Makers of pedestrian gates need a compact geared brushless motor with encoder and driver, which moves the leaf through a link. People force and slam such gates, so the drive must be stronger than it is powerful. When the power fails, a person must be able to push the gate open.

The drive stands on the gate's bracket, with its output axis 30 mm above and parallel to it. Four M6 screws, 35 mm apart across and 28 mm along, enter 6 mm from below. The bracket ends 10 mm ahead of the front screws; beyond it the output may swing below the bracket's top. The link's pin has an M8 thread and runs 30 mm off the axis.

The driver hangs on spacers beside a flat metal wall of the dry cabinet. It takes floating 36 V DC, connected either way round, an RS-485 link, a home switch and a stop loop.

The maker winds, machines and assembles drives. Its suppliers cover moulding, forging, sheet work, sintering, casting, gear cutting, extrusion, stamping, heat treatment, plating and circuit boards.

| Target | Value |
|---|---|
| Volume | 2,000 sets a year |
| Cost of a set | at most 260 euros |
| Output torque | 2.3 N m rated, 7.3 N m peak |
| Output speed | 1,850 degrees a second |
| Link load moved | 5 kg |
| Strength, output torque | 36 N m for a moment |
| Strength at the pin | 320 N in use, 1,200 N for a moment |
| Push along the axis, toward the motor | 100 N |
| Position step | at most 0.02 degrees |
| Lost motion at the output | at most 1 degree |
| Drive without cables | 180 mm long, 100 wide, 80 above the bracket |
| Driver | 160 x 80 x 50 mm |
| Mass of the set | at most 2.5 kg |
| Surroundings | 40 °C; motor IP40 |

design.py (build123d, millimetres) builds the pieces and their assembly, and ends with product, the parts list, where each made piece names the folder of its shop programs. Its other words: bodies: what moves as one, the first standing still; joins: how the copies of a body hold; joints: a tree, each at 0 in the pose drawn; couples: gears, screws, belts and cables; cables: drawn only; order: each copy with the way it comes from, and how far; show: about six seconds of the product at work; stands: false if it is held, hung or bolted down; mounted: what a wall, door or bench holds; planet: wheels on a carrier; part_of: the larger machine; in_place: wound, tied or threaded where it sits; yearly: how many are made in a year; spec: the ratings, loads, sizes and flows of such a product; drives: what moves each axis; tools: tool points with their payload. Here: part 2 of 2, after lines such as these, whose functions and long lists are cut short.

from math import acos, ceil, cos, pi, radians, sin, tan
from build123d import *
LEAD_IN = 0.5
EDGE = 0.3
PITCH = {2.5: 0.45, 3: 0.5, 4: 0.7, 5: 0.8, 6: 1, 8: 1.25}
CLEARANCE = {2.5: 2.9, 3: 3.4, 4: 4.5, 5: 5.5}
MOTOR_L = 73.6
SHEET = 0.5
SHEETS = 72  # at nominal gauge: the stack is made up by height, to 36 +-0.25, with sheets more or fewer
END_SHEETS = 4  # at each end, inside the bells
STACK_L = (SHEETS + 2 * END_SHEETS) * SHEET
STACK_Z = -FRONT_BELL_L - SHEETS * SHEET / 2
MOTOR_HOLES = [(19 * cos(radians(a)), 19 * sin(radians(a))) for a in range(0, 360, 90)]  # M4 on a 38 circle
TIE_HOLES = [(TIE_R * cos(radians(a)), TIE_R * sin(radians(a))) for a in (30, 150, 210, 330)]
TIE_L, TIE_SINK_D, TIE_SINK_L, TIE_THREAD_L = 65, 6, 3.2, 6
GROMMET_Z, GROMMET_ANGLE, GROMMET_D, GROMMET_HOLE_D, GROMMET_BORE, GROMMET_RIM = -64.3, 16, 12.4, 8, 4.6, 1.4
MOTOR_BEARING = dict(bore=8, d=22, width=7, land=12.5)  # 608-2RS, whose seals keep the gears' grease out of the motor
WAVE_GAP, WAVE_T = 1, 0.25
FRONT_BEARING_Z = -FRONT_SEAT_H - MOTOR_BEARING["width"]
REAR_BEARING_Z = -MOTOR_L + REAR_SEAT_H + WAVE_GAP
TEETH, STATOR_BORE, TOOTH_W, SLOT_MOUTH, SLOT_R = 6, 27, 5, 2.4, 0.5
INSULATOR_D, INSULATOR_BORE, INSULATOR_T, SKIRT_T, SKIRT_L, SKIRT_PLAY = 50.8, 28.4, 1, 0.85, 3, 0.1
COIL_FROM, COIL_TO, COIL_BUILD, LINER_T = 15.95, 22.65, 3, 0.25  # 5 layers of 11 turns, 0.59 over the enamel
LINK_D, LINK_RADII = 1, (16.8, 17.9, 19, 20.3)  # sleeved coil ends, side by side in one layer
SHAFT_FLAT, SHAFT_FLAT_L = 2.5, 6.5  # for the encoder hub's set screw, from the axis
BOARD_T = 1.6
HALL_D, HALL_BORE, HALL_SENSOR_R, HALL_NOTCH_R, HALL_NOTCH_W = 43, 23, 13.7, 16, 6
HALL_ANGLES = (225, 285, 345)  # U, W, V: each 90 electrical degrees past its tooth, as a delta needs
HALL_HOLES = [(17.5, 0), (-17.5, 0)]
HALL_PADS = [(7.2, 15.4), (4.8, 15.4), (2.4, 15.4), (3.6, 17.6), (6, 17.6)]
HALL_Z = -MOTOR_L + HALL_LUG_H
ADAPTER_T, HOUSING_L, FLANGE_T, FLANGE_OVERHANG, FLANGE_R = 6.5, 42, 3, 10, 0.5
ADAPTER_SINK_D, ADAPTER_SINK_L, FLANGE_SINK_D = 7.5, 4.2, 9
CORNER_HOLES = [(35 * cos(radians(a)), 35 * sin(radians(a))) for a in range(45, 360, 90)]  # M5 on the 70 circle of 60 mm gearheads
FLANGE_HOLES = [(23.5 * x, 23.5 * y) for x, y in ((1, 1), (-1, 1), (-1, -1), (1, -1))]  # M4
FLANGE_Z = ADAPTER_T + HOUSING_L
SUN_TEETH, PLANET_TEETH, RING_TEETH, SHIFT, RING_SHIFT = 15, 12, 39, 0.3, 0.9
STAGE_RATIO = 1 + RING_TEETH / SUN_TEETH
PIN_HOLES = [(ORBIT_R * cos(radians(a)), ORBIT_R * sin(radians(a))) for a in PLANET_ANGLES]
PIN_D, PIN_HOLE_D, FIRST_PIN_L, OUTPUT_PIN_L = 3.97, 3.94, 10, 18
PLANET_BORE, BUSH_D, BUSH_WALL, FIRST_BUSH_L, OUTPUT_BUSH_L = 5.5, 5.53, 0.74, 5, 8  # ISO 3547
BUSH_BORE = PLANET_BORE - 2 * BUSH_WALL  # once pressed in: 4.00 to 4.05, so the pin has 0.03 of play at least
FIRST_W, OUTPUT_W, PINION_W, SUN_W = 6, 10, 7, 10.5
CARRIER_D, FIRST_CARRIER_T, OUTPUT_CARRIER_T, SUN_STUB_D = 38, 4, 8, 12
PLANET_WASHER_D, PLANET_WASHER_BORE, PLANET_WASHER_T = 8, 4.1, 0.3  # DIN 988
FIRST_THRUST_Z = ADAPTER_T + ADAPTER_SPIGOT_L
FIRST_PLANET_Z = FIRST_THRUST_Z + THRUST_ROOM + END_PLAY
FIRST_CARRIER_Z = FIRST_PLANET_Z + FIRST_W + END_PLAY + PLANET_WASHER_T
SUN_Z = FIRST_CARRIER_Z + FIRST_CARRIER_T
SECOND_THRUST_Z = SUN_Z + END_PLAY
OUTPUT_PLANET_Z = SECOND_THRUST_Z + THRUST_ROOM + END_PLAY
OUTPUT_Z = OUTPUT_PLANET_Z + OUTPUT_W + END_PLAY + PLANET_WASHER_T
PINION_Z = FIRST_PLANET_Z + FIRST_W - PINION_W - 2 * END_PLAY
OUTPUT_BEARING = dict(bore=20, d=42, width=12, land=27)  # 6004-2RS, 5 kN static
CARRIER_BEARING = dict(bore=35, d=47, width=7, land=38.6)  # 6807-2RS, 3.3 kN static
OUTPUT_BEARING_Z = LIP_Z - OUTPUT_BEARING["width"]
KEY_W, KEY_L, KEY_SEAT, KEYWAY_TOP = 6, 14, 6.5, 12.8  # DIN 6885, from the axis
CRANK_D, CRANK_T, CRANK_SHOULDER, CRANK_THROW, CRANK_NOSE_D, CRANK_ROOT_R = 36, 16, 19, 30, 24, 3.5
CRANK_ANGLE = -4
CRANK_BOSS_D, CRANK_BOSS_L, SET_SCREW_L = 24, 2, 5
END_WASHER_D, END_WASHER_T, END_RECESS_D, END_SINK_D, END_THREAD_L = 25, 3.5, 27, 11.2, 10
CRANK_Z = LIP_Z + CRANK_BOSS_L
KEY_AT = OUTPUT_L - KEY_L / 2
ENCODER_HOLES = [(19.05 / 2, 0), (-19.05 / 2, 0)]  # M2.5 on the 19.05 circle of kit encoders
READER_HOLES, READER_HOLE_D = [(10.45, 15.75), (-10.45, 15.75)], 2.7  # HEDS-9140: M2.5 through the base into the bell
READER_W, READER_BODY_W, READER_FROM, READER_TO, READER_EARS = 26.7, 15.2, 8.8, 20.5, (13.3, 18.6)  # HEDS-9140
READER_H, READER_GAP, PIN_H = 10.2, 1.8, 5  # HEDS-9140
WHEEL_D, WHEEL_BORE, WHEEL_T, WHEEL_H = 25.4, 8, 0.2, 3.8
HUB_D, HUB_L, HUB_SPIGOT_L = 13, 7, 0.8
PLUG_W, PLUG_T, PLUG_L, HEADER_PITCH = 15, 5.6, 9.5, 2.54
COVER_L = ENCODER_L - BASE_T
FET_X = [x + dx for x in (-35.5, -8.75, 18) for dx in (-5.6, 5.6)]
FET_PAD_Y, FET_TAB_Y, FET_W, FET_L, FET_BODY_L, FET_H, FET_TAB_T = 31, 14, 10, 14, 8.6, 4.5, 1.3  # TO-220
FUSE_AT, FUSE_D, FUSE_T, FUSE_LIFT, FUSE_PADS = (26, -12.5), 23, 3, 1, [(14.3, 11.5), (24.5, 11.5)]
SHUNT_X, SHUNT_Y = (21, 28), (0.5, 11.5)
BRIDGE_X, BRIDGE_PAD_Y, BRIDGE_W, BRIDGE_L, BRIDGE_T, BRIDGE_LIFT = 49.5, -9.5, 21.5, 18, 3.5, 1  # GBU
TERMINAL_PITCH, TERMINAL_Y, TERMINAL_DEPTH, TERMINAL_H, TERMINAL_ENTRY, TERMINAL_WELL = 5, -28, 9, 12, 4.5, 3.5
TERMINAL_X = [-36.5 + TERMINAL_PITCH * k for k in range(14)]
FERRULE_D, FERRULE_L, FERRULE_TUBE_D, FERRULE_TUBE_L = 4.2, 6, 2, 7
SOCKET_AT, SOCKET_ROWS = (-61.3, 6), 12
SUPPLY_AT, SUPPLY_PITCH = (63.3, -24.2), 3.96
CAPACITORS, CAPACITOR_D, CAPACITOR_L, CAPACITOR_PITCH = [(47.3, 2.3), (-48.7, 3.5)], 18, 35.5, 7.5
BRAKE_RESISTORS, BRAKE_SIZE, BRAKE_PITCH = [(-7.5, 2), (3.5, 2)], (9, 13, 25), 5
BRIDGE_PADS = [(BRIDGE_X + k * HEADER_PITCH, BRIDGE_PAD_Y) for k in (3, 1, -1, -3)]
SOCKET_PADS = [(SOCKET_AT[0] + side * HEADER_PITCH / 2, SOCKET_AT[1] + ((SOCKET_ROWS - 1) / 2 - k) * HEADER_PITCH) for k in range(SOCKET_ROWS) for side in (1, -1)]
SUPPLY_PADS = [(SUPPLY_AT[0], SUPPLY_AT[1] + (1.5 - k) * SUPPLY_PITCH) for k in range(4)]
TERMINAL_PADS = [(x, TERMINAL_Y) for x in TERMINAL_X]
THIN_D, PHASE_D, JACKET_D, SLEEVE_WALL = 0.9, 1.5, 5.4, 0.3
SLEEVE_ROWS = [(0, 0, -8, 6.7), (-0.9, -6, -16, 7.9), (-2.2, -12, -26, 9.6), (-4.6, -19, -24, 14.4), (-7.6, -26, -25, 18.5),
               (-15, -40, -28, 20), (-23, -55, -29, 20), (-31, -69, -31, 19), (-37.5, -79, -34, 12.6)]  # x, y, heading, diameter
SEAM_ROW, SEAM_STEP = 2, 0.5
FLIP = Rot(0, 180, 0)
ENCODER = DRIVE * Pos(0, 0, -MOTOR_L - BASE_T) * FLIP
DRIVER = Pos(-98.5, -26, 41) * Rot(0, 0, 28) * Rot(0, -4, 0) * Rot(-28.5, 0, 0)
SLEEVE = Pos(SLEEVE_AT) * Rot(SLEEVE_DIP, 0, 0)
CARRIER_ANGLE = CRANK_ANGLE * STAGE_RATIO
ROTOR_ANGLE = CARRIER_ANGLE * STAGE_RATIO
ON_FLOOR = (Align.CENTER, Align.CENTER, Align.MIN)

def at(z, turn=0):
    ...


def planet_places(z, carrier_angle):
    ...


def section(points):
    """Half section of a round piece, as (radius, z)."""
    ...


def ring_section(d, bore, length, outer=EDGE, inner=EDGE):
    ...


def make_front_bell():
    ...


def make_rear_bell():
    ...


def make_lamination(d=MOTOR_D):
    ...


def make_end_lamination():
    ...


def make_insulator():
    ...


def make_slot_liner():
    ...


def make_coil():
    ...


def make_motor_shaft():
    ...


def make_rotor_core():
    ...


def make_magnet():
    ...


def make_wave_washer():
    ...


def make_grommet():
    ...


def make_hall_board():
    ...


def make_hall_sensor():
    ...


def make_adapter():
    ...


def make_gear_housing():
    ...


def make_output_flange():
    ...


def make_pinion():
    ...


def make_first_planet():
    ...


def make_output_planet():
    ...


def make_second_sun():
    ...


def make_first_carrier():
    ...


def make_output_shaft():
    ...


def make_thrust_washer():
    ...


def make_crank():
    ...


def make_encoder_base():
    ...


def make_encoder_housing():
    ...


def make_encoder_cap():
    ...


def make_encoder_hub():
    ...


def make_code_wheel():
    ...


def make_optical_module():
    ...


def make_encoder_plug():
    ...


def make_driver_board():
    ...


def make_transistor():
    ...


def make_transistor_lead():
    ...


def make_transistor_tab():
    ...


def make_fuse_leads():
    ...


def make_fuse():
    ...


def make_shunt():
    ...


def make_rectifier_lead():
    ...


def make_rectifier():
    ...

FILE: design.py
def make_terminal_block():
    places = [x - TERMINAL_X[0] for x in TERMINAL_X]
    with BuildPart() as part:
        with Locations((-TERMINAL_PITCH / 2, 0)):
            Box(len(places) * TERMINAL_PITCH, TERMINAL_DEPTH, TERMINAL_H, align=(Align.MIN, Align.CENTER, Align.MAX))
        chamfer(part.edges().filter_by(Axis.X).group_by(Axis.Z)[0], 1.8)
        with BuildSketch(Plane.XZ.offset(TERMINAL_DEPTH / 2)):
            with Locations(*[(x, -TERMINAL_ENTRY) for x in places]):
                Circle(FERRULE_TUBE_D / 2)
        extrude(amount=-FERRULE_TUBE_L - 0.5, mode=Mode.SUBTRACT)
        with Locations(*[Pos(x, 0, -TERMINAL_H) * FLIP for x in places]):
            CounterBoreHole(2.5 / 2, 2, TERMINAL_WELL, TERMINAL_H - TERMINAL_ENTRY)
        with Locations(*[(x, 0) for x in places]):
            Cylinder(0.55, BOARD_T + 1, align=ON_FLOOR)
    return part.part


def make_ferrule():
    r, tube = FERRULE_D / 2, FERRULE_TUBE_D / 2
    with BuildPart() as part:
        revolve(section([(tube - 0.15, -FERRULE_TUBE_L), (tube, -FERRULE_TUBE_L), (tube, 0), (r - 0.5, 0), (r, 1), (r, FERRULE_L - 0.4), (r - 0.3, FERRULE_L),
                         (r - 0.8, FERRULE_L), (r - 0.8, 1.5), (tube - 0.15, 0.5)]), Axis.Z)
    return part.part


def make_control_socket():
    with BuildPart() as part:
        with Locations((-3.7, 0, -2.6)):
            Box(12.4, SOCKET_ROWS * HEADER_PITCH + 0.5, 5.2)
        with Locations(*[(x - SOCKET_AT[0], y - SOCKET_AT[1]) for x, y in SOCKET_PADS]):
            Cylinder(0.4, BOARD_T, align=ON_FLOOR)
        with Locations(*[(-9, y - SOCKET_AT[1], x - SOCKET_AT[0] - 2.6) for x, y in SOCKET_PADS]):
            Box(10, 1, 1, mode=Mode.SUBTRACT)
    return part.part


def make_supply_header():
    with BuildPart() as part:
        with Locations((0, 0, -1.6)):
            Box(7, 4 * SUPPLY_PITCH, 3.2)
        with Locations((-2.8, 0, -5)):
            Box(1.4, 3 * SUPPLY_PITCH, 10)
        with Locations(*[(0, y - SUPPLY_AT[1], -4.2) for _, y in SUPPLY_PADS]):
            Box(1.14, 1.14, 14)
    return part.part


def make_capacitor():
    r = CAPACITOR_D / 2
    with BuildPart() as part:
        revolve(section([(0, 0), (r - 0.6, 0), (r, -0.6), (r, -2), (r - 0.6, -3), (r, -4), (r, 0.8 - CAPACITOR_L), (r - 0.8, -CAPACITOR_L), (0, -CAPACITOR_L)]), Axis.Z)
        with GridLocations(1, CAPACITOR_PITCH, 1, 2):
            Cylinder(0.45, BOARD_T + 0.5, align=ON_FLOOR)
    return part.part


def make_brake_resistor():
    with BuildPart() as part:
        Box(*BRAKE_SIZE, align=(Align.CENTER, Align.CENTER, Align.MAX))
        fillet(part.edges().filter_by(Axis.Z), 0.8)
        with GridLocations(1, BRAKE_PITCH, 1, 2):
            Cylinder(0.4, BOARD_T + 0.5, align=ON_FLOOR)
    return part.part


def sleeve_plane(x, y, heading):
    return Plane((x, y, 0), x_dir=(0, 0, -1), z_dir=(sin(radians(heading)), -cos(radians(heading)), 0))


def sleeve_length(rows, lap):
    """One length of sleeve, whose first row is thicker by lap."""
    with BuildPart() as part:
        for mode in (Mode.ADD, Mode.SUBTRACT):
            for k, (x, y, heading, d) in enumerate(rows):
                with BuildSketch(sleeve_plane(x, y, heading)):
                    Circle(d / 2 + lap * (k == 0) if mode == Mode.ADD else d / 2 - SLEEVE_WALL)
            loft(mode=mode)
    return part.part


def make_sleeve():
    with BuildPart() as part:
        add(sleeve_length(SLEEVE_ROWS[:SEAM_ROW + 1], 0))
        add(sleeve_length(SLEEVE_ROWS[SEAM_ROW:], SEAM_STEP))
    return part.part


# Standard parts

def make_inner_ring(bore, d, width, land):
    with BuildPart() as part:
        revolve(ring_section(land, bore, width, outer=0), Axis.Z)
    return part.part


def make_outer_ring(bore, d, width, land):
    with BuildPart() as part:
        revolve(ring_section(d, land + 0.1, width, inner=0), Axis.Z)
        with Locations((0, 0, 0), (0, 0, width)):
            Cylinder(d / 2 - 2, 0.6, mode=Mode.SUBTRACT)
    return part.part


def make_screw(d, length, head, key, socket):
    """head: its half section, from the shank outward and up; key: across the socket's flats."""
    top = head[-1][1]
    with BuildPart() as part:
        revolve(section([(0, -length), (0.38 * d, -length), (d / 2, 0.12 * d - length), *head, (0, top)]), Axis.Z)
        with BuildSketch(Plane.XY.offset(top)):
            if key:
                RegularPolygon(key / 2, 6, major_radius=False)
            else:
                Rectangle(1.1 * d, 0.25 * d)
                Rectangle(0.25 * d, 1.1 * d)
        extrude(amount=-socket, mode=Mode.SUBTRACT)
    return part.part


def make_cap_screw(d, length):
    head, key = {3: (5.5, 2.5), 4: (7, 3), 5: (8.5, 4)}[d]
    return make_screw(d, length, [(d / 2, 0), (head / 2, 0), (head / 2, 0.9 * d), (0.45 * head, d)], key, 0.55 * d)


def make_washer(d, bore, thickness):
    with BuildPart() as part:
        revolve(ring_section(d, bore, thickness, 0, 0), Axis.Z)
    return part.part


def make_end_washer():
    with BuildPart() as part:
        Cylinder(END_WASHER_D / 2, END_WASHER_T, align=ON_FLOOR)
        chamfer(part.edges().group_by(Axis.Z)[-1], LEAD_IN)
        with Locations((0, 0, END_WASHER_T)):
            CounterSinkHole(CLEARANCE[5] / 2, END_SINK_D / 2, counter_sink_angle=90)
    return part.part


def make_key():
    with BuildPart() as part:
        with BuildSketch(Plane.XZ):
            SlotOverall(KEY_L, KEY_W, rotation=90)
            Rectangle(KEY_W, KEY_L / 2, align=(Align.CENTER, Align.MIN))
        extrude(amount=KEY_W)
    return part.part


def make_planet_bush(length):
    with BuildPart() as part:
        revolve(ring_section(BUSH_D, BUSH_BORE, length, inner=0.1), Axis.Z)
    return part.part


def make_pin(length):
    with BuildPart() as part:
        Cylinder(PIN_D / 2, length, align=ON_FLOOR)
        chamfer(part.edges().filter_by(GeomType.CIRCLE), EDGE)
    return part.part


if __name__ == "__main__":
    lamination, end_lamination, insulator, liner, coil = make_lamination(), make_end_lamination(), make_insulator(), make_slot_liner(), make_coil()
    motor_inner, motor_outer = make_inner_ring(**MOTOR_BEARING), make_outer_ring(**MOTOR_BEARING)
    first_planet, output_planet, first_pin, output_pin = make_first_planet(), make_output_planet(), make_pin(FIRST_PIN_L), make_pin(OUTPUT_PIN_L)
    first_bush, output_bush, planet_washer = make_planet_bush(FIRST_BUSH_L), make_planet_bush(OUTPUT_BUSH_L), make_washer(PLANET_WASHER_D, PLANET_WASHER_BORE, PLANET_WASHER_T)
    thrust_washer, corner_washer, grommet, sensor = make_thrust_washer(), make_washer(9, 5.3, 1), make_grommet(), make_hall_sensor()
    tie_screw, adapter_screw, corner_screw = make_cap_screw(3, TIE_L), make_cap_screw(4, 10), make_cap_screw(5, 16)
    flange_screw = make_screw(4, 10, [(2, -2.48), (4.48, 0)], 2.5, 1.8)
    pan_screw, module_screw = [make_screw(2.5, length, [(1.25, 0), (2.5, 0), (2.5, 0.9), (1.45, 2.1)], 0, 1.25) for length in (6, 16)]
    button_screw = make_screw(2.5, 6, [(1.25, 0), (2.35, 0), (2.35, 0.2), (2.15, 0.55), (0.95, 1.4)], 1.5, 0.9)
    terminal_screw = make_screw(2.5, 4.5, [(1.25, 0), (1.8, 0), (1.8, 1.5)], 0, 0.8)
    transistor, transistor_tab, transistor_lead, rectifier_lead = make_transistor(), make_transistor_tab(), make_transistor_lead(), make_rectifier_lead()
    shunt, ferrule, capacitor, brake_resistor = make_shunt(), make_ferrule(), make_capacitor(), make_brake_resistor()
    sheet_z = [STACK_Z - STACK_L / 2 + k * SHEET for k in range(SHEETS + 2 * END_SHEETS)]
    upper = DRIVER * Pos(0, 0, BOARD_T)
    hub = ENCODER * Pos(0, 0, WHEEL_H + WHEEL_T)
    assembly = Compound(children=[
        at(ADAPTER_T) * make_gear_housing(),  # Gear housing-1
        at(FLANGE_Z) * make_output_flange(),  # Output flange-1
        *[at(FLANGE_Z + FLANGE_T) * Pos(p) * flange_screw for p in FLANGE_HOLES],  # Flange screw
        at(0) * make_adapter(),  # Adapter plate-1
        *[at(FIRST_THRUST_Z - ADAPTER_SINK_L) * Pos(p) * adapter_screw for p in MOTOR_HOLES],  # Adapter screw
        *[at(-1) * Pos(p) * corner_washer for p in CORNER_HOLES],  # Corner washer
        *[at(-1) * Pos(p) * FLIP * corner_screw for p in CORNER_HOLES],  # Corner screw
        at(OUTPUT_BEARING_Z) * make_outer_ring(**OUTPUT_BEARING),  # Output bearing outer-1
        at(OUTPUT_BEARING_Z) * make_inner_ring(**OUTPUT_BEARING),  # Output bearing inner-1
        at(OUTPUT_Z) * make_outer_ring(**CARRIER_BEARING),  # Carrier bearing outer-1
        at(OUTPUT_Z) * make_inner_ring(**CARRIER_BEARING),  # Carrier bearing inner-1
        at(OUTPUT_Z, CRANK_ANGLE) * make_output_shaft(),  # Output shaft-1
        at(OUTPUT_Z + KEY_AT, CRANK_ANGLE) * Pos(0, -KEY_SEAT) * make_key(),  # Key-1
        at(CRANK_Z, CRANK_ANGLE) * make_crank(),  # Crank-1
        at(CRANK_Z + CRANK_T / 2, CRANK_ANGLE) * Pos(0, -KEY_SEAT - KEY_W - SET_SCREW_L) * Rot(90, 0, 0) * make_screw(4, SET_SCREW_L, [(2, 0)], 2, 2),  # Crank set screw-1
        at(CRANK_Z + CRANK_T - END_WASHER_T) * make_end_washer(),  # End washer-1
        at(CRANK_Z + CRANK_T) * make_screw(5, 12, [(2.5, 2.5 - END_SINK_D / 2), (END_SINK_D / 2, 0)], 3, 2.2),  # End screw-1
        *[at(OUTPUT_Z + OUTPUT_CARRIER_T - OUTPUT_PIN_L, CRANK_ANGLE) * Pos(p) * output_pin for p in PIN_HOLES],  # Output pin
        *[place * output_planet for place in planet_places(OUTPUT_PLANET_Z, CRANK_ANGLE)],  # Output planet
        *[place * output_bush for place in planet_places(OUTPUT_PLANET_Z + (OUTPUT_W - OUTPUT_BUSH_L) / 2, CRANK_ANGLE)],  # Output bush
        *[at(z - PLANET_WASHER_T, turn) * Pos(p) * planet_washer for z, turn in ((FIRST_CARRIER_Z, CARRIER_ANGLE), (OUTPUT_Z, CRANK_ANGLE)) for p in PIN_HOLES],  # Planet washer
        *[at(z) * thrust_washer for z in (FIRST_THRUST_Z, SECOND_THRUST_Z)],  # Thrust washer
        at(SUN_Z, CARRIER_ANGLE + 180 / SUN_TEETH) * make_second_sun(),  # Second sun-1
        at(FIRST_CARRIER_Z, CARRIER_ANGLE) * make_first_carrier(),  # First carrier-1
        *[at(SUN_Z - FIRST_PIN_L, CARRIER_ANGLE) * Pos(p) * first_pin for p in PIN_HOLES],  # First pin
        *[place * first_planet for place in planet_places(FIRST_PLANET_Z, CARRIER_ANGLE)],  # First planet
        *[place * first_bush for place in planet_places(FIRST_PLANET_Z + (FIRST_W - FIRST_BUSH_L) / 2, CARRIER_ANGLE)],  # First bush
        at(PINION_Z, ROTOR_ANGLE + 180 / SUN_TEETH) * make_pinion(),  # Motor pinion-1
        at(0) * FLIP * make_front_bell(),  # Front bell-1
        at(-MOTOR_L) * make_rear_bell(),  # Rear bell-1
        *[at(z) * lamination for z in sheet_z[END_SHEETS:-END_SHEETS]],  # Stator lamination
        *[at(z) * end_lamination for z in sheet_z[:END_SHEETS] + sheet_z[-END_SHEETS:]],  # End lamination
        at(STACK_Z + STACK_L / 2) * insulator,  # End insulator-1
        at(STACK_Z - STACK_L / 2) * FLIP * insulator,  # End insulator-2
        *[at(STACK_Z, k * 360 / TEETH) * liner for k in range(TEETH)],  # Slot liner
        *[at(STACK_Z, k * 360 / TEETH) * coil for k in range(TEETH)],  # Stator coil
        *[at(TIE_SINK_L - MOTOR_L) * Pos(p) * FLIP * tie_screw for p in TIE_HOLES],  # Tie screw
        at(0) * make_motor_shaft(),  # Motor shaft-1
        at(STACK_Z - STACK_L / 2) * make_rotor_core(),  # Rotor core-1
        at(STACK_Z - STACK_L / 2) * make_magnet(),  # Rotor magnet-1
        *[at(z) * motor_outer for z in (FRONT_BEARING_Z, REAR_BEARING_Z)],  # Motor bearing outer
        *[at(z) * motor_inner for z in (FRONT_BEARING_Z, REAR_BEARING_Z)],  # Motor bearing inner
        at(REAR_BEARING_Z - WAVE_GAP / 2, 30) * make_wave_washer(),  # Wave washer-1
        *[at(GROMMET_Z, side * GROMMET_ANGLE) * grommet for side in (-1, 1)],  # Grommet
        at(HALL_Z) * make_hall_board(),  # Hall board-1
        *[at(HALL_Z + BOARD_T, a) * Pos(HALL_SENSOR_R, 0) * sensor for a in HALL_ANGLES],  # Hall sensor
        *[at(HALL_Z + BOARD_T) * Pos(p) * button_screw for p in HALL_HOLES],  # Hall board screw
        ENCODER * make_encoder_base(),  # Encoder base-1
        *[ENCODER * Pos(p) * pan_screw for p in ENCODER_HOLES],  # Encoder screw
        hub * make_encoder_hub(),  # Encoder hub-1
        hub * Pos(0, -SHAFT_FLAT - 3, HUB_L / 2) * Rot(90, 0, 0) * make_screw(3, 3, [(1.5, 0)], 1.5, 1.2),  # Hub set screw-1
        ENCODER * Pos(0, 0, WHEEL_H) * make_code_wheel(),  # Code wheel-1
        ENCODER * make_optical_module(),  # Optical module-1
        *[ENCODER * Pos(*p, READER_H) * module_screw for p in READER_HOLES],  # Module screw
        ENCODER * make_encoder_housing(),  # Encoder housing-1
        ENCODER * Pos(0, 0, COVER_L) * make_encoder_cap(),  # Encoder cap-1
        ENCODER * Pos(0, READER_TO, PIN_H) * make_encoder_plug(),  # Encoder plug-1
        SLEEVE * make_sleeve(),  # Harness sleeve-1
        DRIVER * make_driver_board(),  # Driver board-1
        *[upper * Pos(x, FET_TAB_Y) * transistor for x in FET_X],  # Transistor
        *[upper * Pos(x, FET_TAB_Y) * transistor_tab for x in FET_X],  # Transistor tab
        *[upper * Pos(x + side * HEADER_PITCH, FET_TAB_Y) * transistor_lead for x in FET_X for side in (-1, 1)],  # Transistor lead
        upper * Pos(FUSE_AT) * make_fuse(),  # Resettable fuse-1
        upper * Pos(FUSE_AT) * make_fuse_leads(),  # Fuse leads-1
        *[upper * Pos(x, 0) * shunt for x in SHUNT_X],  # Shunt
        upper * Pos(BRIDGE_X, BRIDGE_PAD_Y) * make_rectifier(),  # Rectifier-1
        *[upper * Pos(p) * rectifier_lead for p in BRIDGE_PADS],  # Rectifier lead
        DRIVER * Pos(TERMINAL_PADS[0]) * make_terminal_block(),  # Terminal block-1
        *[DRIVER * Pos(x, TERMINAL_Y, -TERMINAL_ENTRY - FERRULE_TUBE_D / 2 - 4.5) * FLIP * terminal_screw for x in TERMINAL_X],  # Terminal screw
        *[DRIVER * Pos(x, TERMINAL_Y - TERMINAL_DEPTH / 2, -TERMINAL_ENTRY) * Rot(90, 0, 0) * ferrule for x in TERMINAL_X[1:]],  # Ferrule
        DRIVER * Pos(SOCKET_AT) * make_control_socket(),  # Control socket-1
        DRIVER * Pos(SUPPLY_AT) * make_supply_header(),  # Supply header-1
        *[DRIVER * Pos(p) * capacitor for p in CAPACITORS],  # Bulk capacitor
        *[DRIVER * Pos(p) * brake_resistor for p in BRAKE_RESISTORS],  # Brake resistor
    ])


# The harness: a way is a list of (point, direction)

def spot(place, point, direction):
    start = (place * Pos(point)).position
    return start, (place * Pos(Vector(point) + Vector(direction))).position - start


def free(*stations):
    return [(Vector(point), Vector(direction)) for point, direction in stations]


def cable(d, colour, way):
    return {"d": d, "finish": colour, "through": [["frame", [round(v, 2) for v in point], [round(v, 3) for v in direction.normalized()]] for point, direction in way]}


def laid_up(way, count, d):
    """The ways of cores that lie in a ring round one way."""
    radius, side, cores = d / 2 / sin(pi / count) + 0.01, Vector(1, 0, 0), [[] for _ in range(count)]
    for point, direction in way:
        along = direction.normalized()
        side = (side - along * side.dot(along)).normalized()
        for k, core in enumerate(cores):
            core.append((point + (side * cos(2 * pi * k / count) + along.cross(side) * sin(2 * pi * k / count)) * radius, along))
    return cores


def through_grommet(side):
    return [spot(at(GROMMET_Z, side * GROMMET_ANGLE), (0, r, 0), (0, 1, 0)) for r in (23.4, 30.5)]


def lacing(side, bundle_d):
    """A turn of cord knotted round the leads behind a grommet, which takes a pull off their joints"""
    place = at(GROMMET_Z, side * GROMMET_ANGLE) * Pos(0, 23.6) * Rot(-90, 0, 0)
    return cable(1, "white plastic", [spot(place * Rot(0, 0, a), (bundle_d / 2 + 0.5, 0, 0), (0, 1, 0)) for a in range(90, 441, 70)])


def through_sleeve(angle, neck):
    return [spot(SLEEVE * sleeve_plane(*SLEEVE_ROWS[row][:3]).location * Rot(0, 0, angle), (off, 0, 0), (0, 0, 1)) for row, off in ((0, neck), (2, neck), (5, 3.3), (8, 3.3))]


def into_terminal(k):
    return [spot(DRIVER, (TERMINAL_X[k], TERMINAL_Y - out, -TERMINAL_ENTRY), (0, 1, 0)) for out in (TERMINAL_DEPTH / 2 + FERRULE_L, 0)]


def coil_link(first, last, lane):
    """A coil's end in glass-fibre sleeving, varnished down on the coils' rear ends from one angle round to another."""
    z, steps = STACK_Z - STACK_L / 2 - INSULATOR_T - COIL_BUILD - 0.3 - LINK_D / 2, ceil((last - first) / 30)
    return cable(LINK_D, "white plastic", [spot(at(z, first + k * (last - first) / steps), (LINK_RADII[lane], 0, 0), (0, 1, 0)) for k in range(steps + 1)])


ENCODER_WAY = through_sleeve(-15, 1.8) + free(((-62, -189, 20), (-1, -0.45, -0.1)), ((-92, -176, 27), (-0.5, 1, 0.3)), ((-101, -142, 38), (-0.15, 1, 0.35)), ((-102.5, -106, 51), (0.08, 1, 0.3)), ((-100.5, -90, 56), (0.05, 1, 0.15)))
HALL_WAY = through_grommet(-1) + free(((-7, -71.5, 66.5), (0.35, -1, 0.05)), ((-5, -82, 64), (0.15, -1, -0.4))) + through_sleeve(-120, 1.8) \
    + free(((-60, -181, 26), (-1, -0.4, -0.1)), ((-85, -170, 30), (-0.5, 1, 0.25)), ((-91.5, -144, 37), (-0.1, 1, 0.35)), ((-91, -116, 48), (0.15, 1, 0.38)), ((-81.5, -81, 58), (0.35, 1, 0.15)), ((-77.5, -70.5, 59), (0.3, 1, 0)))
PHASE_WAY = through_grommet(1) + free(((7.5, -72, 66.5), (-0.25, -1, 0)), ((4, -82, 64), (-0.33, -1, -0.42))) + through_sleeve(112, 1.4) \
    + free(((-58, -186, 31), (-1, -0.4, 0)), ((-80, -173, 22), (-0.45, 1, -0.05)), ((-87.5, -147, 30), (-0.2, 1, 0.33)), ((-89, -109, 42), (0.25, 1, 0.33)), ((-72, -74, 55), (0.55, 1, 0.3)), ((-64, -60, 59), (0.45, 1, 0.15)))
HALL_CORES = [("black", 6), ("#1e9c84", 7), ("white", 8), ("#2a6fc0", 9), ("#d8344a", 10)]  # ground, V, W, U, 5 V; and their terminals
ENCODER_CORES = [("black", 1), ("#3050d0", 2), ("white", 3), ("#d8344a", 4), ("#8a6a70", 5)]  # ground, index, A, 5 V, B
PHASE_CORES = [("#f0b850", 11), ("black", 12), ("#e03a2c", 13)]  # U, W, V
NOTCH = at(0, GROMMET_ANGLE)

cables = [cable(JACKET_D, "black rubber", way) for way in (ENCODER_WAY[2:], HALL_WAY[6:], PHASE_WAY[6:])]
for (colour, terminal), pad, core in zip(HALL_CORES, HALL_PADS, laid_up(HALL_WAY, 5, THIN_D)):
    cables.append(cable(THIN_D, colour + " plastic", [spot(at(HALL_Z), (*pad, 0), (0, 0, -1)), *core, *into_terminal(terminal)]))
for (colour, terminal), k, core in zip(ENCODER_CORES, range(-2, 3), laid_up(ENCODER_WAY, 5, THIN_D)):
    rise = [spot(ENCODER, (k * HEADER_PITCH, READER_TO + PLUG_L - depth, PIN_H), (0, 1, 0)) for depth in (2.5, 0.5)]
    cables.append(cable(THIN_D, colour + " plastic", [*rise, spot(ENCODER, (k * 1.9, READER_TO + PLUG_L + 2.6, PIN_H + 4), (-0.25 * k, -0.2, 1)), *core, *into_terminal(terminal)]))
for (colour, terminal), start, core in zip(PHASE_CORES, ((-1.5, 19, -56.2), (0, 18, -56.2), (1.5, 19, -56.2)), laid_up(PHASE_WAY, 3, PHASE_D)):
    cables.append(cable(PHASE_D, colour + " plastic", [spot(NOTCH, start, (0, 0, -1)), *core, *into_terminal(terminal)]))
cables += [coil_link(2, 178, 3), coil_link(122, 298, 1), coil_link(242, 418, 0)]  # opposite coils in series
cables += [coil_link(304, 356, 2), coil_link(64, 116, 1), coil_link(184, 236, 2)]  # corners of the delta; the second passes its phase lead
cables += [coil_link(4, 101, 2), coil_link(111, 176, 2)]  # from the other two corners to theirs
cables += [lacing(-1, 2.5), lacing(1, 3.3)]


def copies(name, count, first=1):
    return [f"{name}-{k}" for k in range(first, first + count)]


def made(folder, material, finish):
    return {"folder": folder, "material": material, "finish": finish}


def bought(name, material, finish, grams, **more):
    return {"bought": name, "material": material, "finish": finish, "grams": grams, **more}


def hinge(name, on, moves, place):
    return {"name": name, "type": "hinge", "on": on, "moves": moves, "at": list(place.position), "axis": FRONT}


def put(names, way=None, travel=30):
    return {"put": [names] if isinstance(names, str) else names, **({"from": way, "travel": travel} if way else {})}


FRONT, REAR, UP, DOWN = [0, 1, 0], [0, -1, 0], [0, 0, 1], [0, 0, -1]
OVER_BOARD, UNDER_BOARD, BOARD_EDGE = [list(spot(DRIVER, (0, 0, 0), way)[1]) for way in ((0, 0, 1), (0, 0, -1), (0, -1, 0))]
KEY_SIDE = list(spot(at(0, CRANK_ANGLE), (0, 0, 0), (0, -1, 0))[1])
CRANK_PIN = list((at(CRANK_Z + CRANK_T, CRANK_ANGLE) * Pos(CRANK_THROW, 0)).position)
STACK = copies("End lamination", END_SHEETS) + copies("Stator lamination", SHEETS) + copies("End lamination", END_SHEETS, END_SHEETS + 1)

GEAR_STEEL, SHAFT_STEEL, FREE_STEEL, ALUMINIUM = "case-hardening steel 16MnCr5", "alloy steel 42CrMo4", "free-cutting steel 11SMnPb30", "aluminium 6061-T6"
CORE_STEEL = "electrical steel M400-50A"
MOSFET, FUSE, RECTIFIER = "MOSFET IRF540N 100 V 33 A TO-220", "resettable PTC fuse RKEF500 60 V 5 A", "bridge rectifier GBU15D 200 V 15 A"
THIN_BEARING = "ball bearing 6807-2RS 35 x 47 x 7"

product = {
    "name": "Geared brushless servo axis with encoder and driver",
    "yearly": 2000,
    "pieces": {
        "Gear housing": made("gear_housing", SHAFT_STEEL, "blackened steel"),  # from bar hardened and tempered to 30 HRC
        "Output flange": made("output_flange", ALUMINIUM, "aluminium"),
        "Adapter plate": made("adapter_plate", ALUMINIUM, "aluminium"),
        "Crank": made("crank", "aluminium 7075-T6", "aluminium"),
        "Output shaft": made("output_shaft", SHAFT_STEEL, "steel"),
        "Output planet": made("output_planet", GEAR_STEEL, "steel"),
        "First planet": made("first_planet", GEAR_STEEL, "steel"),
        "Second sun": made("second_sun", GEAR_STEEL, "steel"),
        "Motor pinion": made("motor_pinion", GEAR_STEEL, "steel"),
        "First carrier": made("first_carrier", SHAFT_STEEL, "steel"),
        "Thrust washer": made("thrust_washer", "spring steel", "steel"),
        "Front bell": made("front_bell", "aluminium A380", "aluminium"),
        "Rear bell": made("rear_bell", "aluminium A380", "aluminium"),
        "Stator lamination": made("stator_lamination", CORE_STEEL, "black paint"),  # painted once as a bonded stack
        "End lamination": made("end_lamination", CORE_STEEL, "steel"),
        "End insulator": made("end_insulator", "PA6-GF30", "black plastic"),
        "Motor shaft": made("motor_shaft", SHAFT_STEEL, "steel"),
        "Rotor core": made("rotor_core", FREE_STEEL, "steel"),
        "Hall board": made("hall_board", "FR4", "#12703f plastic"),
        "Encoder base": made("encoder_base", "PC-ABS", "black plastic"),
        "Encoder housing": made("encoder_housing", "PC-ABS", "black plastic"),
        "Encoder hub": made("encoder_hub", ALUMINIUM, "aluminium"),
        "Driver board": made("driver_board", "FR4", "#12703f plastic"),
        "Flange screw": {"bought": "ISO10642 M4x10"},
        "Adapter screw": {"bought": "ISO4762 M4x10"},
        "Corner screw": {"bought": "ISO4762 M5x16", "finish": "blackened steel"},
        "Corner washer": bought("washer ISO 7092 5.3 x 9 x 1", "steel", "zinc steel", 0.3),
        "Tie screw": {"bought": f"ISO4762 M3x{TIE_L}"},
        "Hall board screw": {"bought": "ISO7380 M2.5x6"},
        "Encoder screw": {"bought": "ISO7045 M2.5x6"},
        "Module screw": {"bought": "ISO7045 M2.5x16"},
        "Crank set screw": {"bought": f"ISO4026 M4x{SET_SCREW_L}"},
        "End screw": {"bought": "ISO10642 M5x12"},
        "End washer": bought("countersunk shaft end washer GN 184 25 x 3.5 for M5", "steel", "blackened steel", 12),
        "Hub set screw": {"bought": "ISO4026 M3x3"},
        "Output pin": bought("hardened and ground dowel pin 3.97 h6 x 18 (5/32 inch)", "bearing steel 100Cr6", "steel", 1.7),
        "First pin": bought("hardened and ground dowel pin 3.97 h6 x 10 (5/32 inch)", "bearing steel 100Cr6", "steel", 1),
        "Output bush": bought("wrapped bronze bush with PTFE lining ISO 3547 4 x 5.5 x 8", "bronze", "bronze", 0.7),
        "First bush": bought("wrapped bronze bush with PTFE lining ISO 3547 4 x 5.5 x 5", "bronze", "bronze", 0.4),
        "Planet washer": bought("hardened shim washer DIN 988 4 x 8 x 0.3", "spring steel", "steel", 0.1),
        "Output bearing outer": {"bought": "BEARING 6004"},
        "Output bearing inner": {"bought": "BEARING 6004"},
        "Carrier bearing outer": bought(THIN_BEARING, "bearing steel 100Cr6", "steel", 19),
        "Carrier bearing inner": bought(THIN_BEARING, "bearing steel 100Cr6", "steel", 10),
        "Motor bearing outer": {"bought": "BEARING 608"},
        "Motor bearing inner": {"bought": "BEARING 608"},
        "Key": bought("parallel key DIN 6885 AB 6 x 6 x 14", "steel C45", "steel", 3.8),
        "Wave washer": bought("wave washer for a 22 mm bearing, 21.6 x 17.6 x 0.25, free height 2", "spring steel", "blackened steel", 0.3, flexible=True),
        "Slot liner": bought("slot liner, creased polyester film 0.25, class B", "PET", "white plastic", 0.4),
        "Stator coil": bought("enamelled copper wire 0.53, class B, winding of 55 turns", "copper", "copper", 12),
        "Rotor magnet": bought("bonded NdFeB magnet sleeve 26 x 20, 4 poles", "bonded NdFeB", "dark grey paint", 56),
        "Grommet": bought("rubber grommet for an 8 mm hole", "rubber", "black rubber", 0.4),
        "Hall sensor": bought("Hall latch SS41F 4.5 to 24 V, TO-92S", "plastic", "black plastic", 0.1),
        "Code wheel": bought("etched code wheel 25.4 mm, 500 lines with index", "stainless steel 304", "stainless steel", 0.7),
        "Optical module": bought("optical encoder module HEDS-9140 5 V, 500 lines, 3 channels", "plastic", "dark grey plastic", 3),
        "Encoder cap": bought("soft blanking cap for an 8 mm hole", "TPE", "black plastic", 0.1),
        "Encoder plug": bought("crimp plug with polarising ribs, 5 ways 2.54 mm", "PA6", "white plastic", 1),
        "Harness sleeve": bought("heat-shrink sleeve 24 / 6, polyolefin", "rubber", "black rubber", 3),
        "Transistor": bought(MOSFET, "plastic", "black plastic", 0.6),
        "Transistor tab": bought(MOSFET, "copper", "#e6e2e2 paint", 1.3),
        "Transistor lead": bought(MOSFET, "copper", "tin", 0.05),
        "Resettable fuse": bought(FUSE, "plastic", "#e0a020 plastic", 2.5),
        "Fuse leads": bought(FUSE, "copper", "tin", 0.5),
        "Shunt": bought("wire shunt resistor 10 milliohm 3 W", "copper", "tin", 0.2),
        "Rectifier": bought(RECTIFIER, "plastic", "#4a4c5c plastic", 3),
        "Rectifier lead": bought(RECTIFIER, "copper", "tin", 0.15),
        "Terminal block": bought("screw terminal block 14 ways 5 mm 16 A", "PA6", "#2f8a55 plastic", 16, threads=[
            {"male": False, "d": 2.5, "pitch": PITCH[2.5], "from": [x - TERMINAL_X[0], 0, TERMINAL_WELL - TERMINAL_H], "to": [x - TERMINAL_X[0], 0, -TERMINAL_ENTRY]} for x in TERMINAL_X]),
        "Terminal screw": bought("terminal clamping screw M2.5 x 4.5", "steel", "zinc steel", 0.3, threads=[{"male": True, "d": 2.5, "pitch": PITCH[2.5], "from": [0, 0, 0], "to": [0, 0, -4.5]}]),
        "Ferrule": bought("insulated wire ferrule 1.5 mm2", "copper", "#e0302a plastic", 0.1),  # tube and nylon collar, crimped on a core that is folded to fill it
        "Control socket": bought("angled socket 2 x 12 ways 2.54 mm", "PBT-GF30", "black plastic", 3),
        "Supply header": bought("header JST VH 4 ways 3.96 mm, 10 A a way", "PA6", "white plastic", 1.5),
        "Bulk capacitor": bought("electrolytic capacitor 2200 uF 63 V 18 x 35.5", "aluminium", "black plastic", 13),
        "Brake resistor": bought("upright cement resistor 33 ohm 5 W 13 x 9 x 25", "ceramic", "white paint", 6),
    },
    "bodies": {
        "frame": ["Gear housing-1"],
        "output": ["Output shaft-1", "Crank-1", "Crank set screw-1", "Key-1", "End washer-1", "End screw-1", "Output bearing inner-1", "Carrier bearing inner-1",
                   *copies("Output pin", 3), *copies("Planet washer", 3, 4)],
        "first carrier": ["First carrier-1", "Second sun-1", *copies("First pin", 3), *copies("Planet washer", 3)],
        "rotor": ["Motor shaft-1", "Rotor core-1", "Rotor magnet-1", "Motor pinion-1", *copies("Motor bearing inner", 2), "Encoder hub-1", "Hub set screw-1", "Code wheel-1"],
        **{f"{stage} planet {k}": [f"{stage.title()} planet-{k}", f"{stage.title()} bush-{k}"] for stage in ("output", "first") for k in (1, 2, 3)},
    },
    # The drive's screws and set screws go in with removable thread locker, which is not listed as a join
    "joins": [
        *[[a, b, "glue"] for a, b in zip(STACK, STACK[1:])],  # bonding varnish
        ["End insulator-1", STACK[-1], "glue"], ["End insulator-2", STACK[0], "glue"],  # impregnating varnish, as for liners and coils
        *[[name, "Stator lamination-36", "glue"] for name in copies("Slot liner", TEETH)],
        *[[name, f"End insulator-{k}", "glue"] for name in copies("Stator coil", TEETH) for k in (1, 2)],
        *[[name, "Motor shaft-1", "press"] for name in ("Motor pinion-1", *copies("Motor bearing inner", 2))],
        ["Rotor core-1", "Motor shaft-1", "glue"], ["Rotor magnet-1", "Rotor core-1", "glue"], ["Code wheel-1", "Encoder hub-1", "glue"],
        *[[name, "First carrier-1", "press"] for name in ("Second sun-1", *copies("First pin", 3))],
        *[[name, "Output shaft-1", "press"] for name in (*copies("Output pin", 3), "Output bearing inner-1", "Carrier bearing inner-1")],
        *[[f"{stage} bush-{k}", f"{stage} planet-{k}", "press"] for stage in ("Output", "First") for k in (1, 2, 3)],
        ["Output bearing outer-1", "Output flange-1", "press"],
        *[[name, "Rear bell-1", "snap"] for name in copies("Grommet", 2)],
        *[[name, "Hall board-1", "solder"] for name in copies("Hall sensor", 3)],
        ["Encoder housing-1", "Encoder base-1", "snap"], ["Encoder cap-1", "Encoder housing-1", "snap"],
        ["Encoder plug-1", "Optical module-1", "press"],  # its spring contacts grip the five pins, and it pulls off by hand
        *[[name, "Driver board-1", "solder"] for name in (*copies("Transistor tab", 6), *copies("Transistor lead", 12), *copies("Rectifier lead", 4), *copies("Shunt", 2),
                                                          *copies("Bulk capacitor", 2), *copies("Brake resistor", 2), "Fuse leads-1", "Terminal block-1", "Control socket-1", "Supply header-1")],
    ],
    "joints": [
        hinge("output", "frame", "output", at(OUTPUT_BEARING_Z)),
        hinge("first carrier", "frame", "first carrier", at(SUN_Z)),  # it has no bearing, and floats on its gears
        hinge("rotor", "frame", "rotor", at(STACK_Z)),
        *[hinge(f"output planet {k}", "output", f"output planet {k}", place) for k, place in enumerate(planet_places(OUTPUT_PLANET_Z + OUTPUT_W / 2, CRANK_ANGLE), 1)],
        *[hinge(f"first planet {k}", "first carrier", f"first planet {k}", place) for k, place in enumerate(planet_places(FIRST_PLANET_Z + FIRST_W / 2, CARRIER_ANGLE), 1)],
    ],
    "couples": [
        *[{"follows": f"output planet {k}", "drive": "output", "ratio": -RING_TEETH / PLANET_TEETH, "between": [f"Output planet-{k}", "Gear housing-1"], "planet": True} for k in (1, 2, 3)],
        {"follows": "first carrier", "drive": "output", "ratio": STAGE_RATIO, "between": ["Second sun-1", "Output planet-1"], "planet": True},
        *[{"follows": f"first planet {k}", "drive": "first carrier", "ratio": -RING_TEETH / PLANET_TEETH, "between": [f"First planet-{k}", "Gear housing-1"], "planet": True} for k in (1, 2, 3)],
        {"follows": "rotor", "drive": "first carrier", "ratio": STAGE_RATIO, "between": ["Motor pinion-1", "First planet-1"], "planet": True},
    ],
    "drives": [{"joint": "output", "by": ["Stator lamination-36", "Rotor magnet-1"], "rated": 2.3, "peak": 7.3, "speed": 1850, "brake": False}],
    "tools": [{"on": "Crank-1", "at": CRANK_PIN, "payload_kg": 5}],
    # Rails: 36 V DC, 3.3 A and 12 A peak, from a floating supply on two ways a pole of the supply header, through the fuse (it holds 4.1 A at 40 C)
    #   and then the rectifier, which takes it either way round, for the three half bridges; 12 V, 0.3 A, from a step-down regulator, for the gate drivers;
    #   5 V, 0.15 A, from a second one, for Hall sensors and encoder; 3.3 V, 0.06 A, for the controller.
    # Motor: three half bridges, terminals 12 to 14 (U, W, V), three AWG20 cores through the right grommet. Its current is read both ways and held to 12 A,
    #   or to the rated current once the controller's I2t model finds the winding hot; comparators open the bridges at 14.6 A, or at 100 C on the board.
    # Braking: from 43 V a chopper puts the two brake resistors across the bus, which take 110 W for a stop and 10 W for good.
    # Homing: the gate's home and limit switches come in on pins 14 and 16 of the control socket; the encoder's next index after home is the zero.
    # Hall sensors: controller inputs with pull-ups, terminals 7 to 11, five AWG26 cores through the left grommet.
    # Encoder: the controller's counter, terminals 2 to 6, five AWG26 cores to the plug. Terminal 1 takes a screen.
    # Stop: the host's stop loop on pins 11 and 12 of the control socket feeds the gate drivers; open, it cuts the drive. There is no holding brake and no fan.
    "cables": cables,
    "order": [
        # The stack is pressed and gauged to its height before the varnish sets, for it spaces the bearing seats
        {"group": "stator", "steps": [put(STACK[0]), *[put(name, FRONT, 5) for name in STACK[1:]], put(copies("Slot liner", TEETH), FRONT, 45),
                                      put("End insulator-1", FRONT), put("End insulator-2", REAR), {"put": copies("Stator coil", TEETH), "in_place": "wound"}]},
        {"group": "rotor", "steps": [put("Motor shaft-1"), put("Rotor core-1", REAR, 85), put("Rotor magnet-1", REAR, 85),
                                     put(["Motor bearing inner-1", "Motor bearing outer-1"], FRONT), put(["Motor bearing inner-2", "Motor bearing outer-2"], REAR)]},
        {"group": "hall", "steps": [put("Hall board-1"), put(copies("Hall sensor", 3), FRONT)]},
        {"group": "wheel", "steps": [put("Encoder hub-1"), put("Code wheel-1", FRONT)]},
        *[{"group": f"{stage} {k}", "steps": [put(f"{stage.title()} planet-{k}"), put(f"{stage.title()} bush-{k}", FRONT)]} for stage in ("first", "output") for k in (1, 2, 3)],
        {"group": "carrier", "steps": [put("First carrier-1"), put("Second sun-1", FRONT), put(copies("First pin", 3), REAR)]},
        {"group": "shaft", "steps": [put("Output shaft-1"), put(copies("Output pin", 3), REAR), put(["Carrier bearing inner-1", "Carrier bearing outer-1"], REAR)]},
        {"group": "head", "steps": [put("Output flange-1"), put(["Output bearing inner-1", "Output bearing outer-1"], REAR), put("@shaft", REAR, 50)]},
        {"group": "driver", "steps": [put("Driver board-1"), *[put([f"Transistor-{k}", f"Transistor tab-{k}", *copies("Transistor lead", 2, 2 * k - 1)], OVER_BOARD) for k in range(1, 7)], put(copies("Shunt", 2), OVER_BOARD),
                                      put(["Resettable fuse-1", "Fuse leads-1"], OVER_BOARD), put(["Rectifier-1", *copies("Rectifier lead", 4)], OVER_BOARD),
                                      put(["Terminal block-1", "Control socket-1", "Supply header-1", *copies("Bulk capacitor", 2), *copies("Brake resistor", 2)], UNDER_BOARD)]},
        {"group": "motor", "steps": [put("Rear bell-1"), *[put(f"Grommet-{k}", list(through_grommet(side)[0][1])) for k, side in ((1, -1), (2, 1))],
                                     put("Wave washer-1", FRONT), put("@hall", FRONT), put(copies("Hall board screw", 2), FRONT),
                                     put("@stator", FRONT), put("@rotor", FRONT, 90), put("Front bell-1", FRONT, 40), put(copies("Tie screw", 4), REAR, 90),
                                     put("Adapter plate-1", FRONT), put(copies("Adapter screw", 4), FRONT), put("Motor pinion-1", FRONT)]},  # the shaft's tail rests on the anvil for the pinion
        # The gearbox is built standing on its output end. Each planet goes onto its pin, and ring and suns are turned into mesh on their chamfers.
        # It is greased for life: 3 g of lithium EP grease, NLGI 1 with MoS2, on the pins, washers and teeth of each stage before that is covered.
        # The bearings' seals and the two spigots keep the grease in.
        put("@head"), put(copies("Planet washer", 3, 4), REAR), *[put(f"@output {k}", REAR) for k in (1, 2, 3)],
        put("Gear housing-1", REAR, 50), put(copies("Flange screw", 4), FRONT), put("Thrust washer-2", REAR),
        put("@carrier", REAR), put(copies("Planet washer", 3), REAR), *[put(f"@first {k}", REAR) for k in (1, 2, 3)], put("Thrust washer-1", REAR),
        put("@motor", REAR), put(copies("Corner washer", 4), REAR, 100), put(copies("Corner screw", 4), REAR, 110),
        put("Key-1", FRONT), put("Crank-1", FRONT), put("End washer-1", FRONT), put("End screw-1", FRONT), put("Crank set screw-1", KEY_SIDE),
        put("Encoder base-1", REAR), put(copies("Encoder screw", 2), REAR), put("@wheel", REAR), put("Hub set screw-1", DOWN),
        {"put": ["Optical module-1"], "path": [[0, -0.65, 0], [0, 0, 4.2], [0, -30, 0]]},  # it slides over the wheel and drops onto its two pins
        put(copies("Module screw", 2), REAR), put("Encoder housing-1", REAR), put("Encoder cap-1", REAR), put("Encoder plug-1", UP),
        put("Harness sleeve-1", REAR), put("@driver", UP, 80), put(copies("Ferrule", 13), BOARD_EDGE, 10),
        put(copies("Terminal screw", 14), UNDER_BOARD, 10),  # they come captive in the block, and are only tightened here
    ],
    "show": [{"move": {"output": 94}, "seconds": 1.2}, {"move": {"output": 188}, "seconds": 1.2}, {"move": {"output": 0}, "seconds": 1.6},
             {"move": {"output": 188}, "seconds": 1}, {"move": {"output": 0}, "seconds": 1}],
    "stands": False,
    # The housing stands on a bracket of the host, which ends at the flange's face, clear of the crank; four M6 go 6 mm into it from below.
    # The host holds the board on four M3 spacers, with the transistors and the rectifier on an insulating pad against its metal wall;
    "mounted": ["Gear housing-1", "Driver board-1"],
    "part_of": "pedestrian gate",
    "spec": {"grams": 2200,
             "volts": 36, "watts": 99, "ip": 40,  # watts at the motor's shaft; IP of the motor, while the bare board needs the host's case
             "mates": [["Gear housing-1", "M6"], ["Crank-1", "M8"]],
             # What gears, key and bearings bear when the gate is forced or slammed; the load that the motor moves is the tool's payload
             "loads": [{"joint": "output", "newton_metres": 36}, *[{"on": "Crank-1", "newtons": newtons, "way": DOWN, "at": CRANK_PIN} for newtons in (320, 1200)],
                       {"on": "Output shaft-1", "newtons": 100, "way": REAR}]},
}
